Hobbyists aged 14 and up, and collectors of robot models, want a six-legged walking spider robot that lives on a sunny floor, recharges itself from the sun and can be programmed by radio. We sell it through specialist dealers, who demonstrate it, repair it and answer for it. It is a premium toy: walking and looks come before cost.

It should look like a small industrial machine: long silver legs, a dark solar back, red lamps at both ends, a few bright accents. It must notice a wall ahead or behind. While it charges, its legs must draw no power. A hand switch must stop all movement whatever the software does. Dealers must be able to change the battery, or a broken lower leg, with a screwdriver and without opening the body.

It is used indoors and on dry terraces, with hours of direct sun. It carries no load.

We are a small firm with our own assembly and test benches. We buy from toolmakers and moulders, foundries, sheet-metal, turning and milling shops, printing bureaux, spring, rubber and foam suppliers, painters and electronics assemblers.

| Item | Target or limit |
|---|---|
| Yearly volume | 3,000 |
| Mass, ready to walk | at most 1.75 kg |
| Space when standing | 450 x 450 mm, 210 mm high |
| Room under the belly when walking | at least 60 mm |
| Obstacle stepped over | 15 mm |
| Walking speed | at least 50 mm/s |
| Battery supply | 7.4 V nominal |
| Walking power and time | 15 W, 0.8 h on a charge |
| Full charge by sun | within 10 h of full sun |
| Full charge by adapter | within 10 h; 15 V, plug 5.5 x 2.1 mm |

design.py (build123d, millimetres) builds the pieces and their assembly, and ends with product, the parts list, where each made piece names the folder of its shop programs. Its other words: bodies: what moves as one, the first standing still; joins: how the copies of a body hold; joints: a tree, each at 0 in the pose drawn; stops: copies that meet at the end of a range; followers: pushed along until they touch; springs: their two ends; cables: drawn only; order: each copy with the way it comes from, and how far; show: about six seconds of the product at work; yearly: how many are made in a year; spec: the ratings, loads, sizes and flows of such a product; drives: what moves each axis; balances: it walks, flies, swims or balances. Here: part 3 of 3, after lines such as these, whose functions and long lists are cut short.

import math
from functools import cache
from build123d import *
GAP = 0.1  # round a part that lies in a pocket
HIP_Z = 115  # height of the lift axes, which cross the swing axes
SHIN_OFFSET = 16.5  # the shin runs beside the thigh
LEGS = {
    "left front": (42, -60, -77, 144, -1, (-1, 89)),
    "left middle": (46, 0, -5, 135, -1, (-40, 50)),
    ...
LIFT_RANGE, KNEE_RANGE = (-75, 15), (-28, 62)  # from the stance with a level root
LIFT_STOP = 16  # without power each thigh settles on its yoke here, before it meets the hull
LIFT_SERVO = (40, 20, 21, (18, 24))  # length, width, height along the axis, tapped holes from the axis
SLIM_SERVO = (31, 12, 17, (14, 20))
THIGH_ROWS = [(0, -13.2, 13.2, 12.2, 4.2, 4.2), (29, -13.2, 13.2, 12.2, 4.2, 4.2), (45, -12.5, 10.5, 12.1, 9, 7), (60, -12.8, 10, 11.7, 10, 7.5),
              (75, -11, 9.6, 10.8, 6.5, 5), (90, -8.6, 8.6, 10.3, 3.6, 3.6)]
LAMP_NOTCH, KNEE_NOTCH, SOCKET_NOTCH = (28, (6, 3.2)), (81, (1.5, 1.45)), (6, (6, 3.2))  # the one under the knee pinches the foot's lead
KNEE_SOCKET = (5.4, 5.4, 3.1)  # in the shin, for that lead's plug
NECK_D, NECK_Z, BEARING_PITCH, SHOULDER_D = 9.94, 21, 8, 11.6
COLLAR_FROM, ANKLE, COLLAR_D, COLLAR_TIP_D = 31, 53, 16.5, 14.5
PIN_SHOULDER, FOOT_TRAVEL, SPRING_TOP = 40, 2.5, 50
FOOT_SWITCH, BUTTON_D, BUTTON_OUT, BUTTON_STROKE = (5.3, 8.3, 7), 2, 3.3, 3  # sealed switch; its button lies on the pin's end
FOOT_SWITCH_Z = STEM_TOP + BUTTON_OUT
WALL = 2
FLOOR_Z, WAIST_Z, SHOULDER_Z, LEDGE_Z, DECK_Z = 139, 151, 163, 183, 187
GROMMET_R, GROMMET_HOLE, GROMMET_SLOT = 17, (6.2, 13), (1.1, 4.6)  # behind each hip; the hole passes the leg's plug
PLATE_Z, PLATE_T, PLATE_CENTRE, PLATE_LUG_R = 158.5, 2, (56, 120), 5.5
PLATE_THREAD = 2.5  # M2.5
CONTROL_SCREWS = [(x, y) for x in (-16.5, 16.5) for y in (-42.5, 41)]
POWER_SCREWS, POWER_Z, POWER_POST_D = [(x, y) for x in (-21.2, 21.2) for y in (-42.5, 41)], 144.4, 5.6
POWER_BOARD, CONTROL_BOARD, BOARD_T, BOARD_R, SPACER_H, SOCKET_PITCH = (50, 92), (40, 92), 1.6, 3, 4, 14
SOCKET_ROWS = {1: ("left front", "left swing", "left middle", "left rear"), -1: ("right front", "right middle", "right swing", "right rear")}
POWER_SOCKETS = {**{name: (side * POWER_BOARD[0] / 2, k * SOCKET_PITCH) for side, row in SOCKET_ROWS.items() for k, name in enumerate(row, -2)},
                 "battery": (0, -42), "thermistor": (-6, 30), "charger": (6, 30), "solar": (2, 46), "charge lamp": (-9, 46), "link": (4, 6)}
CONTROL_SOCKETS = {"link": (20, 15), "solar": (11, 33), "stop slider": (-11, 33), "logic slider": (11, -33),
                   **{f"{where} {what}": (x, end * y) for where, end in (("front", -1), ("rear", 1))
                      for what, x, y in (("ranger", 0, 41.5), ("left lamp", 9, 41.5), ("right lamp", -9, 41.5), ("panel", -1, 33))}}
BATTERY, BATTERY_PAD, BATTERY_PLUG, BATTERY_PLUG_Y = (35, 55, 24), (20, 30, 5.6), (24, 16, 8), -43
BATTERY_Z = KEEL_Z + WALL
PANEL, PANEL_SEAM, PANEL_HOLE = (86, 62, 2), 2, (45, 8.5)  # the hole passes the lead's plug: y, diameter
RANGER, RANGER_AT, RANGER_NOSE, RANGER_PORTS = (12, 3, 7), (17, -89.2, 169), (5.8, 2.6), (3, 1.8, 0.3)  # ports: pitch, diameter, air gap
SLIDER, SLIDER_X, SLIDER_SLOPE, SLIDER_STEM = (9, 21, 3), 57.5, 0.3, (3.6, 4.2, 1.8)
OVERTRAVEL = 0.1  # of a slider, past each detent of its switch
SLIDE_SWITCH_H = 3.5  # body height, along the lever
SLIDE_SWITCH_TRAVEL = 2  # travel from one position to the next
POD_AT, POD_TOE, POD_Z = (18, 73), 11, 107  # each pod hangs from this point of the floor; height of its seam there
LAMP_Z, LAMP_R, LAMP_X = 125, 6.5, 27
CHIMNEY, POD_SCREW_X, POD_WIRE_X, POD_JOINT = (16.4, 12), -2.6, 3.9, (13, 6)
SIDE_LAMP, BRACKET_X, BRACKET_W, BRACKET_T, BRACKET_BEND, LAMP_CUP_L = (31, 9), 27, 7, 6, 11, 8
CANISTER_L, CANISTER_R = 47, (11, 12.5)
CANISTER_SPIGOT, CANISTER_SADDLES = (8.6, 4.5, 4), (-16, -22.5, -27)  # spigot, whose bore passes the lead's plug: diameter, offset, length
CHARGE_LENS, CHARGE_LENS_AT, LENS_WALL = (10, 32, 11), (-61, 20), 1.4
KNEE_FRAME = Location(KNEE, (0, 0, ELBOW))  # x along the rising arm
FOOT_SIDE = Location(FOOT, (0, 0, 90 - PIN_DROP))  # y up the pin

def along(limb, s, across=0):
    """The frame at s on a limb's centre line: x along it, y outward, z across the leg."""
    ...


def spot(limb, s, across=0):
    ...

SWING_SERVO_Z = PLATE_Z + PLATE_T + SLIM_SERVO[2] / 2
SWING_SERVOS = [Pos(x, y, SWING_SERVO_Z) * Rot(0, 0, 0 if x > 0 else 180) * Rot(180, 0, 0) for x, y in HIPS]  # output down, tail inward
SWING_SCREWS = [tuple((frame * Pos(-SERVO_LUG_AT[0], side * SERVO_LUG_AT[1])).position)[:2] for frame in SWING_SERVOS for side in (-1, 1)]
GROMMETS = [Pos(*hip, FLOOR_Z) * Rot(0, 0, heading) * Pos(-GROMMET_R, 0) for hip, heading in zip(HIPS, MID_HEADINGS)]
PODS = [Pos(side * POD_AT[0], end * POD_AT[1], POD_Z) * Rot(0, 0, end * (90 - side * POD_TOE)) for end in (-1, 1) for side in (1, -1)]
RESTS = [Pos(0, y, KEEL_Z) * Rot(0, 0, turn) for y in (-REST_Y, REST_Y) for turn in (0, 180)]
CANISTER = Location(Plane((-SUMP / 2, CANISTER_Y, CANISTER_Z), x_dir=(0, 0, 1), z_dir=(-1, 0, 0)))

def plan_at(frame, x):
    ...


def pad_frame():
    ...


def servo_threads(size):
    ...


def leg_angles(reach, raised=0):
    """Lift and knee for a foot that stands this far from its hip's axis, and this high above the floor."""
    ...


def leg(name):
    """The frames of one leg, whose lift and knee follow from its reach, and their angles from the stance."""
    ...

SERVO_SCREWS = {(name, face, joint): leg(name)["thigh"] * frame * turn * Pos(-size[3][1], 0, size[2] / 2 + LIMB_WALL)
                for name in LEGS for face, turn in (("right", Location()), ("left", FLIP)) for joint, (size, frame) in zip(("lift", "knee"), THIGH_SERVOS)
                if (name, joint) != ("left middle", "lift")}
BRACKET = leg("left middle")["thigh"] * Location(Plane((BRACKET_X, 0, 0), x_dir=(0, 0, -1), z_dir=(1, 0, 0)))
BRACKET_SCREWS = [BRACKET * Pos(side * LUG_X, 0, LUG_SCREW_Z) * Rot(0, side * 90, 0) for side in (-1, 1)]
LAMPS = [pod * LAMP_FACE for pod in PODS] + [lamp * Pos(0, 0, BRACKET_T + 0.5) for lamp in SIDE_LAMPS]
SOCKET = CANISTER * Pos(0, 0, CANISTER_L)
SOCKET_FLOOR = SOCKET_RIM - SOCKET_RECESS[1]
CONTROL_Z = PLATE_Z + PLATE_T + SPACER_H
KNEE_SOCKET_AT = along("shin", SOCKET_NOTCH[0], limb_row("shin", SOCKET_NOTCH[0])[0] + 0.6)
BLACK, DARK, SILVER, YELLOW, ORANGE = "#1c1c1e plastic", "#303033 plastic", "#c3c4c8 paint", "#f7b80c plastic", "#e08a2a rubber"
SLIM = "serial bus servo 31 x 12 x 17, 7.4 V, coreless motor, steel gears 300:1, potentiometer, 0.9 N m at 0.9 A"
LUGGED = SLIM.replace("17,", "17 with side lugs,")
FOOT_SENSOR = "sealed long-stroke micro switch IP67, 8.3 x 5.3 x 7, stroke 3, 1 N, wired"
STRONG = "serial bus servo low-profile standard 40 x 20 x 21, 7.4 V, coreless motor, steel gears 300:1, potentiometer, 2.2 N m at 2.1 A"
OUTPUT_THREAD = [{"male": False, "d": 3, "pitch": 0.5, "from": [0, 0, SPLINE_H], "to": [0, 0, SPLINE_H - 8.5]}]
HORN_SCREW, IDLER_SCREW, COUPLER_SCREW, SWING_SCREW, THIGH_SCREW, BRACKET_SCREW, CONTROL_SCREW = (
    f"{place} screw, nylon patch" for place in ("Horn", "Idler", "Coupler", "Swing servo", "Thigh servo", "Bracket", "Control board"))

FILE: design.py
MADE = {
    "Lower shell": ("PC-ABS", BLACK), "Battery door": ("PC-ABS", BLACK), "Waist band": ("ABS", SILVER), "Side shield": ("ABS", DARK), "Upper shell": ("ASA", DARK), "Bezel": ("ABS", "#505156 paint"),
    "Nose band": ("ASA", YELLOW), "Tail band": ("ASA", YELLOW), "Panel tape": ("foam", "grey plastic"), "Slider": ("ABS", BLACK),
    "Nose window": ("PC", "#d9dee8 paint"), "Tail window": ("PC", "#d9dee8 paint"),  # moulded clear; the paint leaves the pane before each ranger bare
    "Chassis plate": ("aluminium 5052-H32", "aluminium"), "Power board": ("FR4", "green plastic"), "Control board": ("FR4", "green plastic"),
    "Lamp pod": ("ABS", BLACK), "Pod fitting": ("ABS", SILVER), "Red lens": ("PC", "#dd1410 plastic"), "Side lamp bracket": ("PA6-GF30", SILVER), "Lamp cup": ("ABS", BLACK),
    "Belly rest": ("ABS", BLACK), "Orange pad": ("rubber EPDM", ORANGE), "Canister": ("ABS", BLACK), "Socket plate": ("ABS", DARK), "Socket cap": ("rubber EPDM", ORANGE),
    "Charge lens": ("PC", "#f26f26 plastic"), "Hip yoke": ("PA6-GF30", BLACK), "Swing coupler": ("PA6-GF30", BLACK),
    "Thigh right half": ("PC-ABS", SILVER), "Thigh left half": ("PC-ABS", SILVER), "Thigh spine": ("PA6-GF30", BLACK), "Knee fork": ("PA6-GF30", BLACK), "Knee cap": ("ABS", BLACK),
    "Shin right half": ("PC-ABS", SILVER), "Shin left half": ("PC-ABS", SILVER), "Shin strip": ("ABS", "#3c3c40 plastic"), "Ankle collar": ("acetal (POM)", BLACK),
    "Foot spring": ("stainless steel 304", "stainless steel"), "Foot pin": ("aluminium 5052-H32", "aluminium"), "Foot ball": ("rubber EPDM", "black rubber"),
    "Grommet": ("rubber EPDM", "black rubber"),
}


def unit(name, material, finish, grams, **more):
    return {"bought": name, "material": material, "finish": finish, "grams": grams, **more}


pieces = {name: {"folder": name.lower().replace(" ", "_"), "material": material, "finish": finish} for name, (material, finish) in MADE.items()}
for half in ("Shin right half", "Shin left half"):  # moulded black and painted outside
    pieces[half]["inside"] = BLACK
pieces["Chassis plate"]["threads"] = [{"male": False, "d": PLATE_THREAD, "pitch": 0.45, "from": [*at, PLATE_T], "to": [*at, 0]} for at in SWING_SCREWS + CONTROL_SCREWS]
for joint, name, size, grams in (("Swing", LUGGED, SLIM_SERVO, 21), ("Lift", STRONG, LIFT_SERVO, 47), ("Knee", SLIM, SLIM_SERVO, 21)):
    pieces[f"{joint} servo case"] = unit(name, "aluminium", "black paint", grams, threads=servo_threads(size))
    pieces[f"{joint} servo output"] = unit(name, "steel", "steel", 1.4, threads=OUTPUT_THREAD)
for race, neck, idler in (("inner", 0.7, 0.2), ("outer", 1.3, 0.7)):  # the balls that hold one ring in the other are not drawn
    pieces[f"Neck bearing {race} ring"] = unit("flanged ball bearing F6700-ZZ, 10 x 15 x 4", "steel", "steel", neck)
    pieces[f"Idler bearing {race} ring"] = unit("flanged ball bearing F693-ZZ, 3 x 8 x 4", "steel", "steel", idler)
pieces |= {
    "Servo horn": unit("aluminium servo horn 25T, single arm", "aluminium", "black paint", 0.7),
    "Battery": unit("lithium polymer battery 2S, 7.4 V, 2 Ah, 20 C, with 40 A protection, balancer and thermistor", "lithium polymer", "#2a4fa0 plastic", 102),
    "Battery plug": unit("plug and socket XT60, 30 A, mated", "PA6", "yellow plastic", 6.5),
    "Battery pad": unit("self-adhesive foam pad 20 x 30, 8 thick when free", "foam", "black plastic", 0.3),  # drawn as fitted: the battery squeezes it by a third
    "Solar panel": unit("solar panel 6 V 1.1 W, 86 x 62 x 2, matt laminate", "glass-epoxy", "#26272b plastic", 19),
    "Ranger": unit("time-of-flight distance sensor module with raised head and light barrier, 3.3 V, I2C", "FR4", "black plastic", 0.5),
    "Foot switch": unit(FOOT_SENSOR, "PBT", "black plastic", 0.5), "Foot switch button": unit(FOOT_SENSOR, "pom", "black plastic", 0.02),
    "Knee socket": unit("keyed wire-to-wire socket, 2 poles at 1.25 mm", "PA6", "black plastic", 0.1),
    "Slide switch body": unit("slide switch SPDT, 8.5 x 3.7, 2 mm travel, lever 3", "zinc steel", "zinc steel", 0.24),
    "Slide switch lever": unit("slide switch SPDT, 8.5 x 3.7, 2 mm travel, lever 3", "pom", "black plastic", 0.04),
    "Spacer": unit("aluminium round spacer M2.5 x 4, plain, outside 5", "aluminium", "aluminium", 0.15),
    "Red LED": {"bought": "LED 5", "finish": "red plastic"}, "Charge LED": {"bought": "LED 3", "finish": "orange plastic"},
    "Side LED": unit("red LED 5 mm with built-in resistor, 5 to 12 V", "epoxy", "red plastic", 0.3),
    "Charging socket": {"bought": "JACK 5.5x2.1"}, "Socket nut": {"bought": "ISO4035 M8x1"}, "Neck insert": {"bought": "INSERT M2.5x4"}, "Foot clip": {"bought": "DIN6799 4"},
    HORN_SCREW: {"bought": "ISO7380 M3x8", "finish": "blackened steel"}, IDLER_SCREW: {"bought": "ISO7380 M3x8", "finish": "blackened steel"},
    COUPLER_SCREW: {"bought": "ISO4762 M2.5x6"}, SWING_SCREW: {"bought": "ISO7045 M2.5x4"}, THIGH_SCREW: {"bought": "ISO10642 M2x5"}, BRACKET_SCREW: {"bought": "ISO7045 M2x8"},
    CONTROL_SCREW: {"bought": "ISO7045 M2.5x8"}, "Power board screw": {"bought": "TAPPING 2.2x9.5"},
    "Limb screw": {"bought": "TAPPING 2.2x13"}, "Fitting screw": {"bought": "TAPPING 2.2x9.5"}, "Shell screw": {"bought": "TAPPING 2.9x9.5"},
}


def named(piece, *numbers):
    return [f"{piece}-{n}" for n in numbers]


def point(frame, *at):
    return list((frame * Pos(*at)).position)


def way(frame, *direction):
    return list((frame * Pos(*direction)).position - frame.position)


def put(copies, frame=None, direction=(0, 0, 1), travel=20):
    """A step of the order; without a frame, the first of its group."""
    copies = [copies] if isinstance(copies, str) else copies
    return {"put": copies} if frame is None else {"put": copies, "from": way(frame, *direction), "travel": travel}


WORLD, BELOW, FRONT = Location(), (0, 0, -1), (1, 0, 0)
bodies, joints, stops, springs, followers, drives, joins, order = {"body": []}, [], [], [], [], [], [], []
for n, (name, (x, y, _, _, side, swing)) in enumerate(LEGS.items(), 1):
    at = leg(name)
    hip, thigh, shin, foot, button = (f"{name} {link}" for link in ("hip", "thigh", "shin", "foot", "switch button"))
    one = lambda *names: [f"{piece}-{n}" for piece in names]
    nth = lambda piece, *sets: [f"{piece}-{n + 6 * k}" for k in sets]  # copies are numbered in sets of six legs
    servo_screws = lambda *faces: [f"{THIGH_SCREW}-{k}" for k, (owner, face, _) in enumerate(SERVO_SCREWS, 1) if owner == name and face in faces]
    bodies[hip] = (one("Hip yoke", "Neck insert", "Swing coupler", COUPLER_SCREW, "Swing servo output", "Lift servo output", "Idler bearing outer ring")
                   + one("Servo horn", HORN_SCREW) + nth("Neck bearing inner ring", 0, 1))
    bodies[thigh] = (one("Thigh right half", "Thigh left half", "Thigh spine", "Lift servo case", "Knee servo case") + nth("Limb screw", 0, 1)
                     + servo_screws("right", "left") + nth("Idler bearing inner ring", 0, 1) + nth(IDLER_SCREW, 0, 1))
    bodies[shin] = (one("Knee fork", "Knee cap", "Knee servo output", "Shin right half", "Shin left half", "Shin strip", "Ankle collar", "Foot switch", "Foot spring", "Knee socket")
                    + nth("Limb screw", 2, 3, 4, 5) + nth("Servo horn", 1) + nth(HORN_SCREW, 1) + nth("Idler bearing outer ring", 1))
    bodies[foot] = one("Foot pin", "Foot ball", "Foot clip")
    bodies[button] = one("Foot switch button")
    across = way(at["thigh"], 0, 0, 1)
    inner, outer = ("Shin left half", "Shin right half")[::side]  # the inner one lies against the fork's bridge
    joints += [{"name": f"{name} swing", "type": "hinge", "on": "body", "moves": hip, "at": [x, y, HIP_Z + NECK_Z], "axis": [0, 0, 1], "range": list(swing)},
               {"name": f"{name} lift", "type": "hinge", "on": hip, "moves": thigh, "at": [x, y, HIP_Z], "axis": across, "range": [round(a - at["lift"], 1) for a in LIFT_RANGE]},
               {"name": f"{name} knee", "type": "hinge", "on": thigh, "moves": shin, "at": point(at["knee"], 0, 0, 0), "axis": across, "range": [round(a - at["bend"], 1) for a in KNEE_RANGE]},
               {"name": f"{name} plunger", "type": "slide", "on": shin, "moves": foot, "at": point(at["foot"], 0, 0, ANKLE), "axis": way(at["foot"], 0, 0, 1), "range": [0, FOOT_TRAVEL]},
               {"name": button, "type": "slide", "on": shin, "moves": button, "at": point(at["foot"], 0, 0, FOOT_SWITCH_Z), "axis": way(at["foot"], 0, 0, 1), "range": [0, BUTTON_STROKE]}]
    followers.append({"joint": button, "between": one("Foot switch button", "Foot pin"), "toward": -1})
    stops.append({"joint": f"{name} lift", "at": round(LIFT_STOP - at["lift"], 1), "between": one("Thigh spine", "Hip yoke")})
    stops += [{"joint": f"{name} plunger", "at": 0, "between": one("Foot clip", "Ankle collar")}, {"joint": f"{name} plunger", "at": FOOT_TRAVEL, "between": one("Foot pin", "Ankle collar")}]
    springs.append({"copy": f"Foot spring-{n}", "from": [shin, point(at["foot"], 0, 0, SPRING_TOP)], "to": [foot, point(at["foot"], 0, 0, PIN_SHOULDER)]})
    drives += [{"joint": f"{name} {joint.lower()}", "by": one(f"{joint} servo case", f"{joint} servo output"), "rated": rated, "peak": peak, "speed": 300, "brake": False}
               for joint, rated, peak in (("Swing", 0.45, 0.9), ("Lift", 1.0, 2.2), ("Knee", 0.45, 0.9))]
    joins += [one("Foot ball", "Foot pin") + ["glue"], one("Foot clip", "Foot pin") + ["snap"], one("Knee cap", "Knee fork") + ["press"], one("Grommet") + ["Lower shell-1", "snap"],
              one("Neck insert", "Hip yoke") + ["press"],  # the knurled insert is set with heat
              one("Idler bearing outer ring", "Hip yoke") + ["press"], nth("Idler bearing outer ring", 1) + one("Knee fork") + ["press"],  # home on their flanges
              one("Swing coupler", "Hip yoke") + ["press"], one("Swing servo output", "Swing coupler") + ["press"], one("Knee socket", inner) + ["glue"]]
    idler = lambda k: put(nth("Idler bearing inner ring", k) + nth("Idler bearing outer ring", k), at["fork"], BELOW, 8)  # pressed in while the cheek can be backed
    joins += [[race, "Lower shell-1", "press"] for race in nth("Neck bearing outer ring", 0, 1)]
    order += [
        {"group": foot, "steps": [put(one("Ankle collar")), put(one("Foot spring"), at["foot"], BELOW), put(one("Foot pin"), at["foot"], BELOW, 40),
                                  put(one("Foot clip"), at["foot"], (-1, 0, 0), 10), put(one("Foot ball"), at["foot"], BELOW, 8)]},
        {"group": f"{name} fork", "steps": [put(one("Knee fork")), idler(1)]},
        {"group": shin, "steps": [put(one(inner)), put(one("Shin strip", "Knee socket"), at["fork"]), put(f"@{name} fork", at["fork"], (-1, 0, 0), 25),
                                  put(one("Foot switch", "Foot switch button"), at["fork"]), put(f"@{foot}", at["fork"]),
                                  put(one(outer), at["fork"], travel=35), put(nth("Limb screw", 2, 3, 4, 5), at["shin"])]},
        {"group": thigh, "steps": [put(one("Thigh left half")), put(one("Thigh spine"), at["thigh"], travel=25),
                                   *[put(one(f"{joint} servo case", f"{joint} servo output"), at["thigh"], travel=30) for joint in ("Lift", "Knee")],
                                   put(one("Thigh right half"), at["thigh"]), put(nth("Limb screw", 0, 1) + servo_screws("right"), at["thigh"]),
                                   put(servo_screws("left"), at["thigh"], BELOW, 8), put(nth("Servo horn", 0, 1), at["fork"], travel=6)]},
        {"group": hip, "steps": [put(one("Hip yoke")), put(one("Neck insert"), WORLD, travel=8), idler(0)]},
        {"group": f"{name} leg", "steps": [
            put(f"@{thigh}"), put(f"@{shin}", at["fork"], FRONT, 25), put(f"@{hip}", WORLD, travel=30),
            put(nth(IDLER_SCREW, 0, 1), at["fork"], BELOW, 12), put(nth(HORN_SCREW, 0, 1), at["fork"]), put(one("Knee cap"), at["fork"], travel=8)]},
    ]

# Neighbouring legs share room, and the controller keeps them apart: these joints have their whole range once another has moved aside.
MOVES_FIRST = {"left front swing": {"left middle swing": 20}, "left rear swing": {"left middle swing": -20}, "left middle swing": {"left middle lift": -50},
               "right front swing": {"right middle swing": -80}, "right middle lift": {"right middle swing": -48}}
joints = [joint | {"after": MOVES_FIRST[joint["name"]]} if joint["name"] in MOVES_FIRST else joint for joint in joints]

# The left middle thigh carries the two side lamps.
bodies["left middle thigh"] += ["Side lamp bracket-1", *named("Lamp cup", 1, 2), *named("Red lens", 5, 6), *named("Side LED", 1, 2), *named(BRACKET_SCREW, 1, 2)]
STROKE = [-OVERTRAVEL, SLIDE_SWITCH_TRAVEL + OVERTRAVEL]
LED_COPIES = named("Red LED", 1, 2, 3, 4) + named("Side LED", 1, 2)
for n, (name, x) in enumerate((("stop slider", -SLIDER_X), ("logic slider", SLIDER_X)), 1):
    bodies[name] = [f"Slider-{n}", f"Slide switch lever-{n}"]
    joints.append({"name": name, "type": "slide", "on": "body", "moves": name, "at": [x, 0, LEDGE_Z], "axis": [0, 1, 0], "range": STROKE,
                   "holds_by": [f"Slide switch body-{n}", f"Slide switch lever-{n}"]})
    stops += [{"joint": name, "at": end, "between": [f"Slider-{n}", "Upper shell-1"]} for end in STROKE]
    joins += [[f"Slider-{n}", f"Slide switch lever-{n}", "press"], [f"Slide switch body-{n}", "Upper shell-1", "glue"]]
bodies["socket cap"] = ["Socket cap-1"]  # it sticks in its recess, and is pulled out for the charger's plug
joints.append({"name": "socket cap", "type": "slide", "on": "body", "moves": "socket cap", "at": point(SOCKET, 0, 0, 0), "axis": way(SOCKET, 0, 0, 1), "range": [0, 8], "loose": True})
BONDED = {"Upper shell-1": ["Bezel-1", "Nose window-1", "Tail window-1", "Nose band-1", "Tail band-1", *named("Panel tape", 1, 2)],
          "Solar panel-1": ["Panel tape-1"], "Solar panel-2": ["Panel tape-2"], "Battery door-1": ["Canister-1"],
          "Power board-1": ["Battery pad-1"], "Lower shell-1": ["Charge lens-1", "Charge LED-1"], "Waist band-1": ["Side shield-1"], "Canister-1": ["Socket plate-1"],
          "Nose window-1": ["Ranger-1"], "Tail window-1": ["Ranger-2"], "Side lamp bracket-1": [*named("Lamp cup", 1, 2), *named("Red lens", 5, 6)]}
joins += [[copy, base, "glue"] for base, group in BONDED.items() for copy in group]
joins += [[f"{piece}-{n}", f"{base}-{n}", "glue"] for piece, base in (("Red lens", "Lamp pod"), ("Orange pad", "Belly rest")) for n in range(1, 5)]
joins.append(["Battery plug-1", "Lower shell-1", "rests"])
joins += [[led, f"Red lens-{n}", "glue"] for n, led in enumerate(LED_COPIES, 1)]

SIX, FOUR = range(1, 7), range(1, 5)
order += [{"group": f"lamp {n}", "steps": [put(f"Red lens-{n}"), put(led, lamp, BELOW, 10)]} for n, (lamp, led) in enumerate(zip(LAMPS, LED_COPIES), 1)]
order += [{"group": f"pod {n}", "steps": [put(f"Lamp pod-{n}"), put(f"@lamp {n}", pod, FRONT, 12), put(f"Pod fitting-{n}", WORLD, BELOW), put(f"Fitting screw-{n}", WORLD, BELOW, 35)]}
          for n, pod in enumerate(PODS, 1)]
order += [{"group": f"rest {n}", "steps": [put(f"Belly rest-{n}"), put(f"Orange pad-{n}", rest * pad_frame(), travel=5)]} for n, rest in enumerate(RESTS, 1)]
order += [
    {"group": "side lamps", "steps": [put("Side lamp bracket-1"), put("@lamp 5", BRACKET, travel=12), put("@lamp 6", BRACKET, travel=12), put(named("Lamp cup", 1, 2), BRACKET, BELOW, 8)]},
    {"group": "canister", "steps": [put("Socket plate-1"), put("Charging socket-1", SOCKET), put("Socket nut-1", SOCKET, BELOW, 15), put("Canister-1", SOCKET, BELOW), put("Socket cap-1", SOCKET, travel=8)]},
    {"group": "door", "steps": [put("Battery door-1"), put("@canister", CANISTER), put("Battery-1", WORLD)]},
    {"group": "power", "steps": [put("Power board-1"), put("Battery pad-1", WORLD, BELOW, 5)]},
    {"group": "waist", "steps": [put("Waist band-1"), put("Side shield-1", WORLD, FRONT, 8)]},
    {"group": "deck", "steps": [put("Upper shell-1"), put(["Bezel-1", "Nose band-1", "Tail band-1", *named("Panel tape", 1, 2)], WORLD, travel=15),
                                put(named("Solar panel", 1, 2), WORLD, travel=8),
                                *[step for n, end, window in ((1, 1, "Nose window-1"), (2, -1, "Tail window-1"))
                                  for step in ({"put": [window], "path": [[0, 5 * end, 0], [0, 0, -20]]}, {"put": [f"Ranger-{n}"], "path": [[0, 7 * end, 0], [0, 0, -12]]})],
                                *[put([f"Slide switch body-{n}", f"Slide switch lever-{n}"], WORLD, BELOW, 25) for n in (1, 2)], put(named("Slider", 1, 2), WORLD, travel=8)]},
    put("Lower shell-1"),
    *[put([f"Neck bearing inner ring-{n}", f"Neck bearing outer ring-{n}"], WORLD, (0, 0, 1 if n > 6 else -1), 45) for n in range(1, 13)],
    put("Charge LED-1", WORLD, travel=50),
    *[put(f"@{name} leg", WORLD, BELOW, 80) for name in LEGS],
    put(named("Swing coupler", *SIX), WORLD), put(named(COUPLER_SCREW, *SIX), WORLD, travel=25),
    put("@side lamps", leg("left middle")["thigh"], (0, -1, 0), 35), *[put(f"{BRACKET_SCREW}-{n}", screw, travel=10) for n, screw in enumerate(BRACKET_SCREWS, 1)],
    *[put(f"@pod {n}", WORLD, BELOW, 50) for n in FOUR], put(named("Fitting screw", 5, 6, 7, 8), WORLD, travel=35),
    *[put(f"@rest {n}", WORLD, BELOW) for n in FOUR], put(named("Fitting screw", 9, 10, 11, 12), WORLD, BELOW, 45),
    put("Charge lens-1", WORLD, BELOW, 10),
    put(named("Grommet", *SIX), WORLD), put("@power", WORLD, travel=35), put(named("Power board screw", *FOUR), WORLD, travel=25),
    # All of the power board's upper sockets are plugged now, in the open; the free ends of the two links and the swing leads are laid out over the plate.
    put("Chassis plate-1", WORLD, travel=30), put(named("Shell screw", 5, 6, 7, 8), WORLD, travel=35),
    # One swing servo at a time finds its coupler, in view, and is screwed down where it has centred itself.
    *[put([f"Swing servo case-{n}", f"Swing servo output-{n}"], WORLD, travel=12) for n in SIX], put(named(SWING_SCREW, *range(1, 13)), WORLD, travel=25),
    put(named("Spacer", *FOUR), WORLD, travel=25), put("Control board-1", WORLD), put(named(CONTROL_SCREW, *FOUR), WORLD),
    # Links, lamps and all six leads of the deck are plugged into the control board, which lies on top.
    put("@waist", WORLD, travel=35), put("@deck", WORLD, travel=25), put(named("Shell screw", *FOUR), WORLD, BELOW, 40),
    # The battery comes last: its plug is joined outside, and stowed through the hatch.
    {"put": ["Battery plug-1"], "path": [[0, 0, 1], [0, 30, 0], [0, 0, -40]]}, put("@door", WORLD, BELOW, 45), put(named("Fitting screw", 13, 14, 15), WORLD, BELOW, 25),
]

# The gait. Planted feet run on straight lines, so that they don't skid; a raised foot swings out to the side as it rises, which spares the lift joint, and travels only once it is up.
TRIPODS = (("left front", "right middle", "left rear"), ("right front", "left middle", "right rear"))
FOOTHOLDS = {"left front": (118, -137), "left middle": (150, 6), "left rear": (118, 137), "right front": (-112, -142), "right middle": (-160, -14), "right rear": (-124, 132)}
STRIDE, STEP_UP, STEP_OUT, STEP_PARTS = 50, 20, 45, 4


def foot_at(name, place, lifted=0):
    """The joints of a leg whose foot is over a place on the floor; lifted runs from 0 to 1 at the top of a step."""
    x, y, heading, _, side, _ = LEGS[name]
    out = place + Vector(math.copysign(STEP_OUT, place.X) * lifted, 0) - Vector(x, y)
    reach = math.sqrt(out.length ** 2 - SHIN_OFFSET ** 2)
    swing = math.degrees(math.atan2(out.Y, out.X) + math.atan2(side * SHIN_OFFSET, reach)) - heading
    lift, bend = leg_angles(reach, STEP_UP * lifted)
    angles = {"swing": (swing + 180) % 360 - 180, "lift": lift - leg(name)["lift"], "knee": bend - leg(name)["bend"]}
    return {f"{name} {joint}": round(angle, 1) for joint, angle in angles.items()}


def footing(ahead):
    """One tripod has its feet ahead, the other behind."""
    return {name: Vector(FOOTHOLDS[name]) + Vector(0, STRIDE / 2 * (-1 if k == ahead else 1)) for k, tripod in enumerate(TRIPODS) for name in tripod}


def step(start, end, raised, seconds=0.9):
    """All feet go from start to end, the raised tripod's through the air: up, across and down."""
    moves = []
    for t, lifted in [*[(k / STEP_PARTS, 1) for k in range(STEP_PARTS + 1)], (1, 0)]:
        legs = [foot_at(name, start[name] + (end[name] - start[name]) * t, lifted * (name in TRIPODS[raised])) for name in LEGS]
        moves.append({"move": {joint: angle for angles in legs for joint, angle in angles.items()}, "seconds": seconds / (STEP_PARTS + 2), "steady": True})
    return moves


STANDING = {name: Vector(point(leg(name)["foot"], 0, 0, 0)[:2]) for name in LEGS}
HALF_READY = STANDING | {name: footing(1)[name] for name in TRIPODS[0]}
show = [{"light": True, "seconds": 0.3}, *step(STANDING, HALF_READY, 0), *step(HALF_READY, footing(1), 1),
        *[move for raised in (0, 1, 0, 1) for move in step(footing(1 - raised), footing(raised), raised)],
        {"move": {"left front lift": 12, "left front knee": 0}, "seconds": 0.3}, {"move": {"left front knee": 50}, "seconds": 0.6},
        {"move": {"left front knee": 0}, "seconds": 0.5}, {"move": foot_at("left front", footing(1)["left front"]), "seconds": 0.3}]


def carried(side, ways):
    """The direction in which a cable's cores lie side by side, carried round its bends without twist."""
    sides = [side]
    for u, v in zip(ways, ways[1:]):
        sides.append(sides[-1] - (u + v) * (sides[-1].dot(v) / (1 + u.dot(v))))
    return sides


def cable(d, colours, *runs, slot=None):
    """The cores of a flat cable, through corners that are rounded as widely as they allow. Each run is a body, its frame, and corners in that frame."""
    owners, corners = zip(*[(body, Vector(point(frame, *at))) for body, frame, *places in runs for at in places])
    steps = [b - a for a, b in zip(corners, corners[1:])]
    ways = [step.normalized() for step in steps]
    turns = [0, *[math.tan(math.radians(u.get_angle(v)) / 2) for u, v in zip(ways, ways[1:])], 0]
    room = [min(WRAP_R, step.length / (a + b + 1e-6)) for step, a, b in zip(steps, turns, turns[1:])]
    level = Vector(way(runs[-1][1], 0, 0, 1)).cross(ways[-1])
    level = level.normalized() if level.length > GAP else Vector(1, 0, 0)
    early = late = carried(level if owners[-1] == "body" else ways[-1].cross(level), ways[::-1])[::-1]  # it ends level in the body, and across the leg in a limb
    if slot:  # the frame of a slot that it passes: it lies along y there, and twists on its way to the last body
        k = min(range(len(ways)), key=lambda i: (corners[i] - slot.position).length)
        side = Vector(way(slot, 0, 1, 0))
        side *= math.copysign(1, side.dot(late[k]))
        early = carried(side, ways[k::-1])[:0:-1] + carried(side, ways[k:])
    marks = [(owners[0], corners[0], 0)]
    for k in range(1, len(ways)):
        back = turns[k] * min(room[k - 1], room[k])
        marks += [(owners[k], corners[k] - ways[k - 1] * back, k - 1), (owners[k], corners[k] + ways[k] * back, k)]
    marks.append((owners[-1], corners[-1], len(ways) - 1))
    marks = [marks[0], *[b for a, b in zip(marks, marks[1:]) if (b[1] - a[1]).length > 0.3]]
    beside = lambda n, body, k: (late if body == owners[-1] else early)[k] * ((n - (len(colours) - 1) / 2) * (d + 0.05))
    return [{"d": d, "finish": f"{colour} plastic", "through": [[body, [round(c, 2) for c in at + beside(n, body, k)], [round(c, 3) for c in ways[k]]] for body, at, k in marks]}
            for n, colour in enumerate(colours)]


def fixed(*corners):
    return ("body", WORLD, *corners)


def plug(socket, out=0, rise=0):
    """A point in front of the mouth of a socket at the power board's edge."""
    x, y = POWER_SOCKETS[socket]
    z = POWER_Z + BOARD_T + (3 if socket in SOCKET_ROWS[1] + SOCKET_ROWS[-1] else 2.2) + rise
    return (x + math.copysign(1, x) * out, y, z) if abs(x) == POWER_BOARD[0] / 2 else (x, y + math.copysign(1, y) * out, z)


def from_above(socket, z):
    """The way down from a height into an upright socket of the control board."""
    return (*CONTROL_SOCKETS[socket], z), (*CONTROL_SOCKETS[socket], CONTROL_Z + BOARD_T + 4.3)


def from_the_bay(socket):
    """The way into a socket under the power board, from the battery's hatch."""
    x, y = POWER_SOCKETS[socket]
    return (x, y - 12, POWER_Z - 2), (x, y + 1, POWER_Z - 2)


def on(limb, s, across, z=0):
    return (*spot(limb, s, across), z)


# Rails, all from the 2S battery (7.4 V, 2 Ah, 40 A at most) through its XT60 plug and the 30 A fuse on the power board:
# - VSERVO, 7.4 V, 23.4 A with all 18 servos stalled (26.6 A on a full battery), through the P-channel switch Q1, which starts softly. Its gate
#   is pulled down over the link through the stop slider and the controller's enable switch in series, so that either cuts all 18 drives.
#   The servos hold their own H-bridge and potentiometer, and have no brake.
#   Each of its eight sockets has a resettable 3 A fuse, and every core on this rail is AWG 24 with thin ETFE, which bears that fuse's 5 A trip.
#   A leg's harness (rail, ground, bus, foot line) goes to the lift servo (2.1 A stalled), and on from there to the knee servo (0.9 A).
#   The other two feed a chain of three swing servos each (2.7 A). The side lamps, which hold their own resistors, hang on the left middle harness.
# - VLOGIC, 7.4 V, 0.5 A, through a resettable fuse, over the link to the control board, and through the logic slider there.
# - +3V3, 0.6 A, from the buck converter there: radio controller, inertial sensor, both rangers (I2C), four pod lamps (Q1 of that board),
#   and through 10k each the six foot lines, which the foot switches close to ground. Their thin leads carry no rail, and are plugged into the shins.
# - VCHARGE, 11 to 15 V, from the two panels (in series on the control board, then over the solar link) or a 15 V adapter in the socket,
#   to the tracking charger (8.4 V, 0.3 A), which reads the battery's thermistor and lights the charge lamp.
# The small plugs at the cables' ends, and the harnesses' splices at the lift servos' plugs, are not drawn
# Slack loops behind each hip and under each knee lie in the open. All other runs are hidden
SERVO_CORE, TWIN_CORE, SIGNAL_CORE, BATTERY_CORE = GROMMET_SLOT[0], 1, 0.7, 2.6
TWIN, BUS, HARNESS = ["red", "black"], ["black", "red", "white"], ["black"] * 4
WRAP_R = LIFT_SERVO[1] / 2 + 0.8  # the harness lies round the lift servo
LIFT_TAIL, KNEE_TAIL = (size[0] - size[1] / 2 - 1.5 for size in (LIFT_SERVO, SLIM_SERVO))
HIP_LOOP, KNEE_LOOP, OVER_BOARD, UNDER_DECK = -20.3, 32, 174, 179.5
KNEE_EXIT, SHIN_ENTRY = KNEE_NOTCH[0], SOCKET_NOTCH[0]
cables = []
for name, grommet in zip(LEGS, GROMMETS):
    at, thigh, shin, (x, y, _) = leg(name), f"{name} thigh", f"{name} shin", grommet.position
    turn = [plug(name, 6)] * (abs(y - plug(name)[1]) > 1)
    cables += cable(SERVO_CORE, HARNESS, fixed(plug(name, -4), *turn, (x, y, plug(name)[2])), ("body", grommet, (0, 0, WALL + 1.2), (0, 0, -1.6), (0, 0, -5.5)),
                    (f"{name} hip", at["hip"], (HIP_LOOP, 0, 12)),
                    (thigh, at["thigh"], (HIP_LOOP, -8.5, 0), (-10.6, -4.2, 0), (-4.6, -WRAP_R, 0), (30.5, -WRAP_R, 0), (38, -7.5, 0), (38, 1.8, 0), (LIFT_TAIL, 1.8, 0)), slot=grommet)
    cables += cable(SERVO_CORE, BUS, (thigh, at["thigh"], (LIFT_TAIL, -1.8, 0), (38, -1.8, 0), on("thigh", 47, -7.5), on("thigh", 62, -7.5), on("thigh", 68, 0),
                                      point(KNEE_FRAME, -KNEE_TAIL, 0, 0)))
    cables += cable(SIGNAL_CORE, HARNESS[:2],
                    (thigh, at["thigh"], (LIFT_TAIL, -3, 0), (38, -3, 0), on("thigh", 47, -9), on("thigh", 62, -9), on("thigh", 74, -7.2),
                     *[on("thigh", KNEE_EXIT, across) for across in (-6.5, -8.7, -12, -KNEE_LOOP)]),
                    (shin, at["shin"], on("shin", SHIN_ENTRY, -KNEE_LOOP), point(KNEE_SOCKET_AT, 0, -5, 0), point(KNEE_SOCKET_AT, 0, 0, 0)),
                    slot=at["thigh"] * along("thigh", KNEE_EXIT, -12) * Rot(90, 0, 0))
    cables += cable(SIGNAL_CORE, HARNESS[:2], (shin, at["shin"], point(KNEE_SOCKET_AT, KNEE_SOCKET[0] / 2, 2, 0), on("shin", 12, -6.8), on("shin", 17, -7.5, 2.2), on("shin", 70, -8, 2.2),
                                               point(FOOT_SIDE, 0, 84, 1.4), point(FOOT_SIDE, 0, FOOT_SWITCH_Z + FOOT_SWITCH[2], 1.4)))


def swing_port(name, toward, rise):
    """The way into a swing servo's lower (-1) or upper (1) socket, from the side where y is toward."""
    servo, z = SWING_SERVOS[list(LEGS).index(name)], SWING_SERVO_Z + 0.7 * rise
    (x, y), (behind, _) = plan_at(servo, -KNEE_TAIL), plan_at(servo, -KNEE_TAIL - 8.5)
    return [(behind, y + math.copysign(12, toward - y), OVER_BOARD if abs(toward) > 1 else z), (behind, y, z), (x, y, z)]


for socket, chain in (("left swing", ("left front", "left middle", "left rear")), ("right swing", ("right rear", "right middle", "right front"))):
    (x, y, z), port = plug(socket, 7.5), swing_port(chain[0], 0, -1)
    beside = y + math.copysign(7, port[0][1])  # the gap between two seats of the plate
    cables += cable(SERVO_CORE, BUS, fixed(plug(socket, -4), (x, y, z), (x, beside, z + 5), (x, beside, port[0][2]), (x, *port[0][1:]), *port))
    for a, b in zip(chain, chain[1:]):
        heading = 2 * (LEGS[b][1] - LEGS[a][1])
        cables += cable(SERVO_CORE, BUS, fixed(*swing_port(a, heading, 1)[::-1], *swing_port(b, -heading, -1)))
for side in (-1, 1):
    lamp, under = side * SIDE_LAMP[0], THIGH_ROWS[0][1] - BRACKET_W / 2
    cables += cable(SERVO_CORE, TWIN, ("left middle thigh", leg("left middle")["thigh"], (LIFT_TAIL + 1.6, -3, 3.5 * side), (35, -3, 3.5 * side), (35, -9.3, 3.5 * side), (29, -11.1, 0.6 * side)),
                    ("left middle thigh", BRACKET, (-0.8 * side, under, 1.6), (lamp, under, 1.6), (lamp, SIDE_LAMP[1], 1.6)))
for pod in PODS:
    (x, y), z = plan_at(pod, POD_WIRE_X), LAMP_Z - POD_Z
    socket = f"{'front' if y < 0 else 'rear'} {'left' if x > 0 else 'right'} lamp"
    cables += cable(SIGNAL_CORE, TWIN, ("body", pod, (LAMP_X - 6, 0.6, z), (16, 3.7, z), (9.5, 3.7, z), (POD_WIRE_X, 0, z + 3)),
                    fixed((x, y, OVER_BOARD - 9), (x / 2, y - math.copysign(8, y), OVER_BOARD + 2), *from_above(socket, OVER_BOARD + 2)))
# The deck's six leads have loops of 80 mm or more, so that it can be lifted and tilted aside to unplug them.
for end, where in ((-1, "front"), (1, "rear")):
    x, y, z = RANGER_AT[0], -RANGER_AT[1] - RANGER[1] / 2, RANGER_AT[2] + 1.5
    loop = [(x, y, z), (x, 82, z), (42, 82, z), (42, 74, z + 4), (14, 74, UNDER_DECK - 1), (0, 66, UNDER_DECK - 1), (0, 56, UNDER_DECK - 3)]
    cables += cable(SIGNAL_CORE, ["grey"] * 5, fixed(*[(u, end * v, w) for u, v, w in loop], *from_above(f"{where} ranger", UNDER_DECK - 3)))
    loop = [(0, PANEL_HOLE[0], DECK_Z - PANEL[2]), (0, PANEL_HOLE[0], UNDER_DECK + 1), (-18, PANEL_HOLE[0], UNDER_DECK + 1), (-18, 4, UNDER_DECK + 1), (-1, 4, UNDER_DECK + 1)]
    cables += cable(TWIN_CORE, TWIN, fixed(*[(u, end * v, w) for u, v, w in loop], *from_above(f"{where} panel", UNDER_DECK + 1)))
for side, socket in ((-1, "stop slider"), (1, "logic slider")):
    pins = LEDGE_Z - WALL - SLIDE_SWITCH_H - 3
    loop = [(SLIDER_X, 1.25 * side, pins), (SLIDER_X, 1.25 * side, pins - 5), (56, -16, pins - 5), (44, -16, UNDER_DECK - 1), (6, -16, UNDER_DECK - 1), (6, -25, UNDER_DECK - 1)]
    cables += cable(TWIN_CORE, TWIN, fixed(*[(side * u, side * v, w) for u, v, w in loop], *from_above(socket, UNDER_DECK - 1)))
# Battery, thermistor and charging socket are unplugged through the hatch, once the door has come down on their slack.
PLUG_Z, PLUG_END, BATTERY_END, BATTERY_TOP = BATTERY_Z + BATTERY_PLUG[2] / 2, BATTERY_PLUG[0] / 2, BATTERY[1] / 2, BATTERY_Z + BATTERY[2]
cables += cable(BATTERY_CORE, TWIN, fixed((10, -BATTERY_END, 129), (10, -35, 129), (-16.3, -35, 129), (-16.3, BATTERY_PLUG_Y, 129),
                                          (-16.3, BATTERY_PLUG_Y, PLUG_Z), (-PLUG_END, BATTERY_PLUG_Y, PLUG_Z)))
cables += cable(BATTERY_CORE, TWIN, fixed((*POWER_SOCKETS["battery"], POWER_Z), (*POWER_SOCKETS["battery"], 138), (-14, -44, 138), (-14, -52, 134), (16.3, -52, 134),
                                          (16.3, BATTERY_PLUG_Y, 129), (16.3, BATTERY_PLUG_Y, PLUG_Z), (PLUG_END, BATTERY_PLUG_Y, PLUG_Z)))
SLACK = [(48, 122), (48, 132), (31, 132)]  # a loop behind the battery: y, z
cables += cable(SIGNAL_CORE, ["grey"] * 2, fixed((-9, BATTERY_END, 122), *[(-9, y, z) for y, z in SLACK], (-14, 29.5, BATTERY_TOP + 2), (-14, 18, POWER_Z - 2), *from_the_bay("thermistor")))
cables += cable(SIGNAL_CORE, TWIN, ("body", CANISTER, (0, 0, CANISTER_L + SOCKET_FLOOR - 13), (0, 0, 24), (CANISTER_SPIGOT[1], 0, 10), (CANISTER_SPIGOT[1], 0, -12)),
                fixed((0, 22, 110), (0, 22, BATTERY_Z - 0.4), (0, 28.2, BATTERY_Z - 0.4), (0, 31, 118), *[(9, y, z) for y, z in SLACK], (14, 29.5, BATTERY_TOP + 2), (14, 18, POWER_Z - 2),
                      *from_the_bay("charger")))
# The link has a fold of 40 mm between the boards, and comes out under the control board's edge.
(x, y), (edge, far), z = POWER_SOCKETS["link"], CONTROL_SOCKETS["link"], CONTROL_Z + BOARD_T + 2.2
cables += cable(SIGNAL_CORE, ["red", *["grey"] * 9], fixed((x, y, POWER_Z + BOARD_T + 4.3), (x, y, PLATE_Z - 2), (x - 20, far, PLATE_Z - 2), (x - 20, far, CONTROL_Z - 2),
                                                           (edge + 6, far, CONTROL_Z - 2), (edge + 6, far, z), (edge, far, z)))
cables += cable(TWIN_CORE, TWIN, fixed(plug("solar", -2), plug("solar", 9), (5, 55, OVER_BOARD - 4), (5, 50, UNDER_DECK - 1), *from_above("solar", UNDER_DECK - 1)))
cables += cable(SIGNAL_CORE, TWIN, fixed((*CHARGE_LENS_AT, FLOOR_Z + WALL + 4), (*CHARGE_LENS_AT, 154), (-30, 27, 155), (-22, 58, 155), plug("charge lamp", 12, 3), plug("charge lamp")))

product = {
    "name": "Solar-powered six-legged spider robot",
    "yearly": 3000,
    "pieces": pieces, "bodies": bodies, "joins": joins, "joints": joints, "stops": stops, "springs": springs, "followers": followers, "drives": drives, "cables": cables,
    "balances": True, "order": order, "show": show,
    "spec": {"grams": 1550, "volts": 7.4, "watts": 15, "run_hours": 0.8},
}
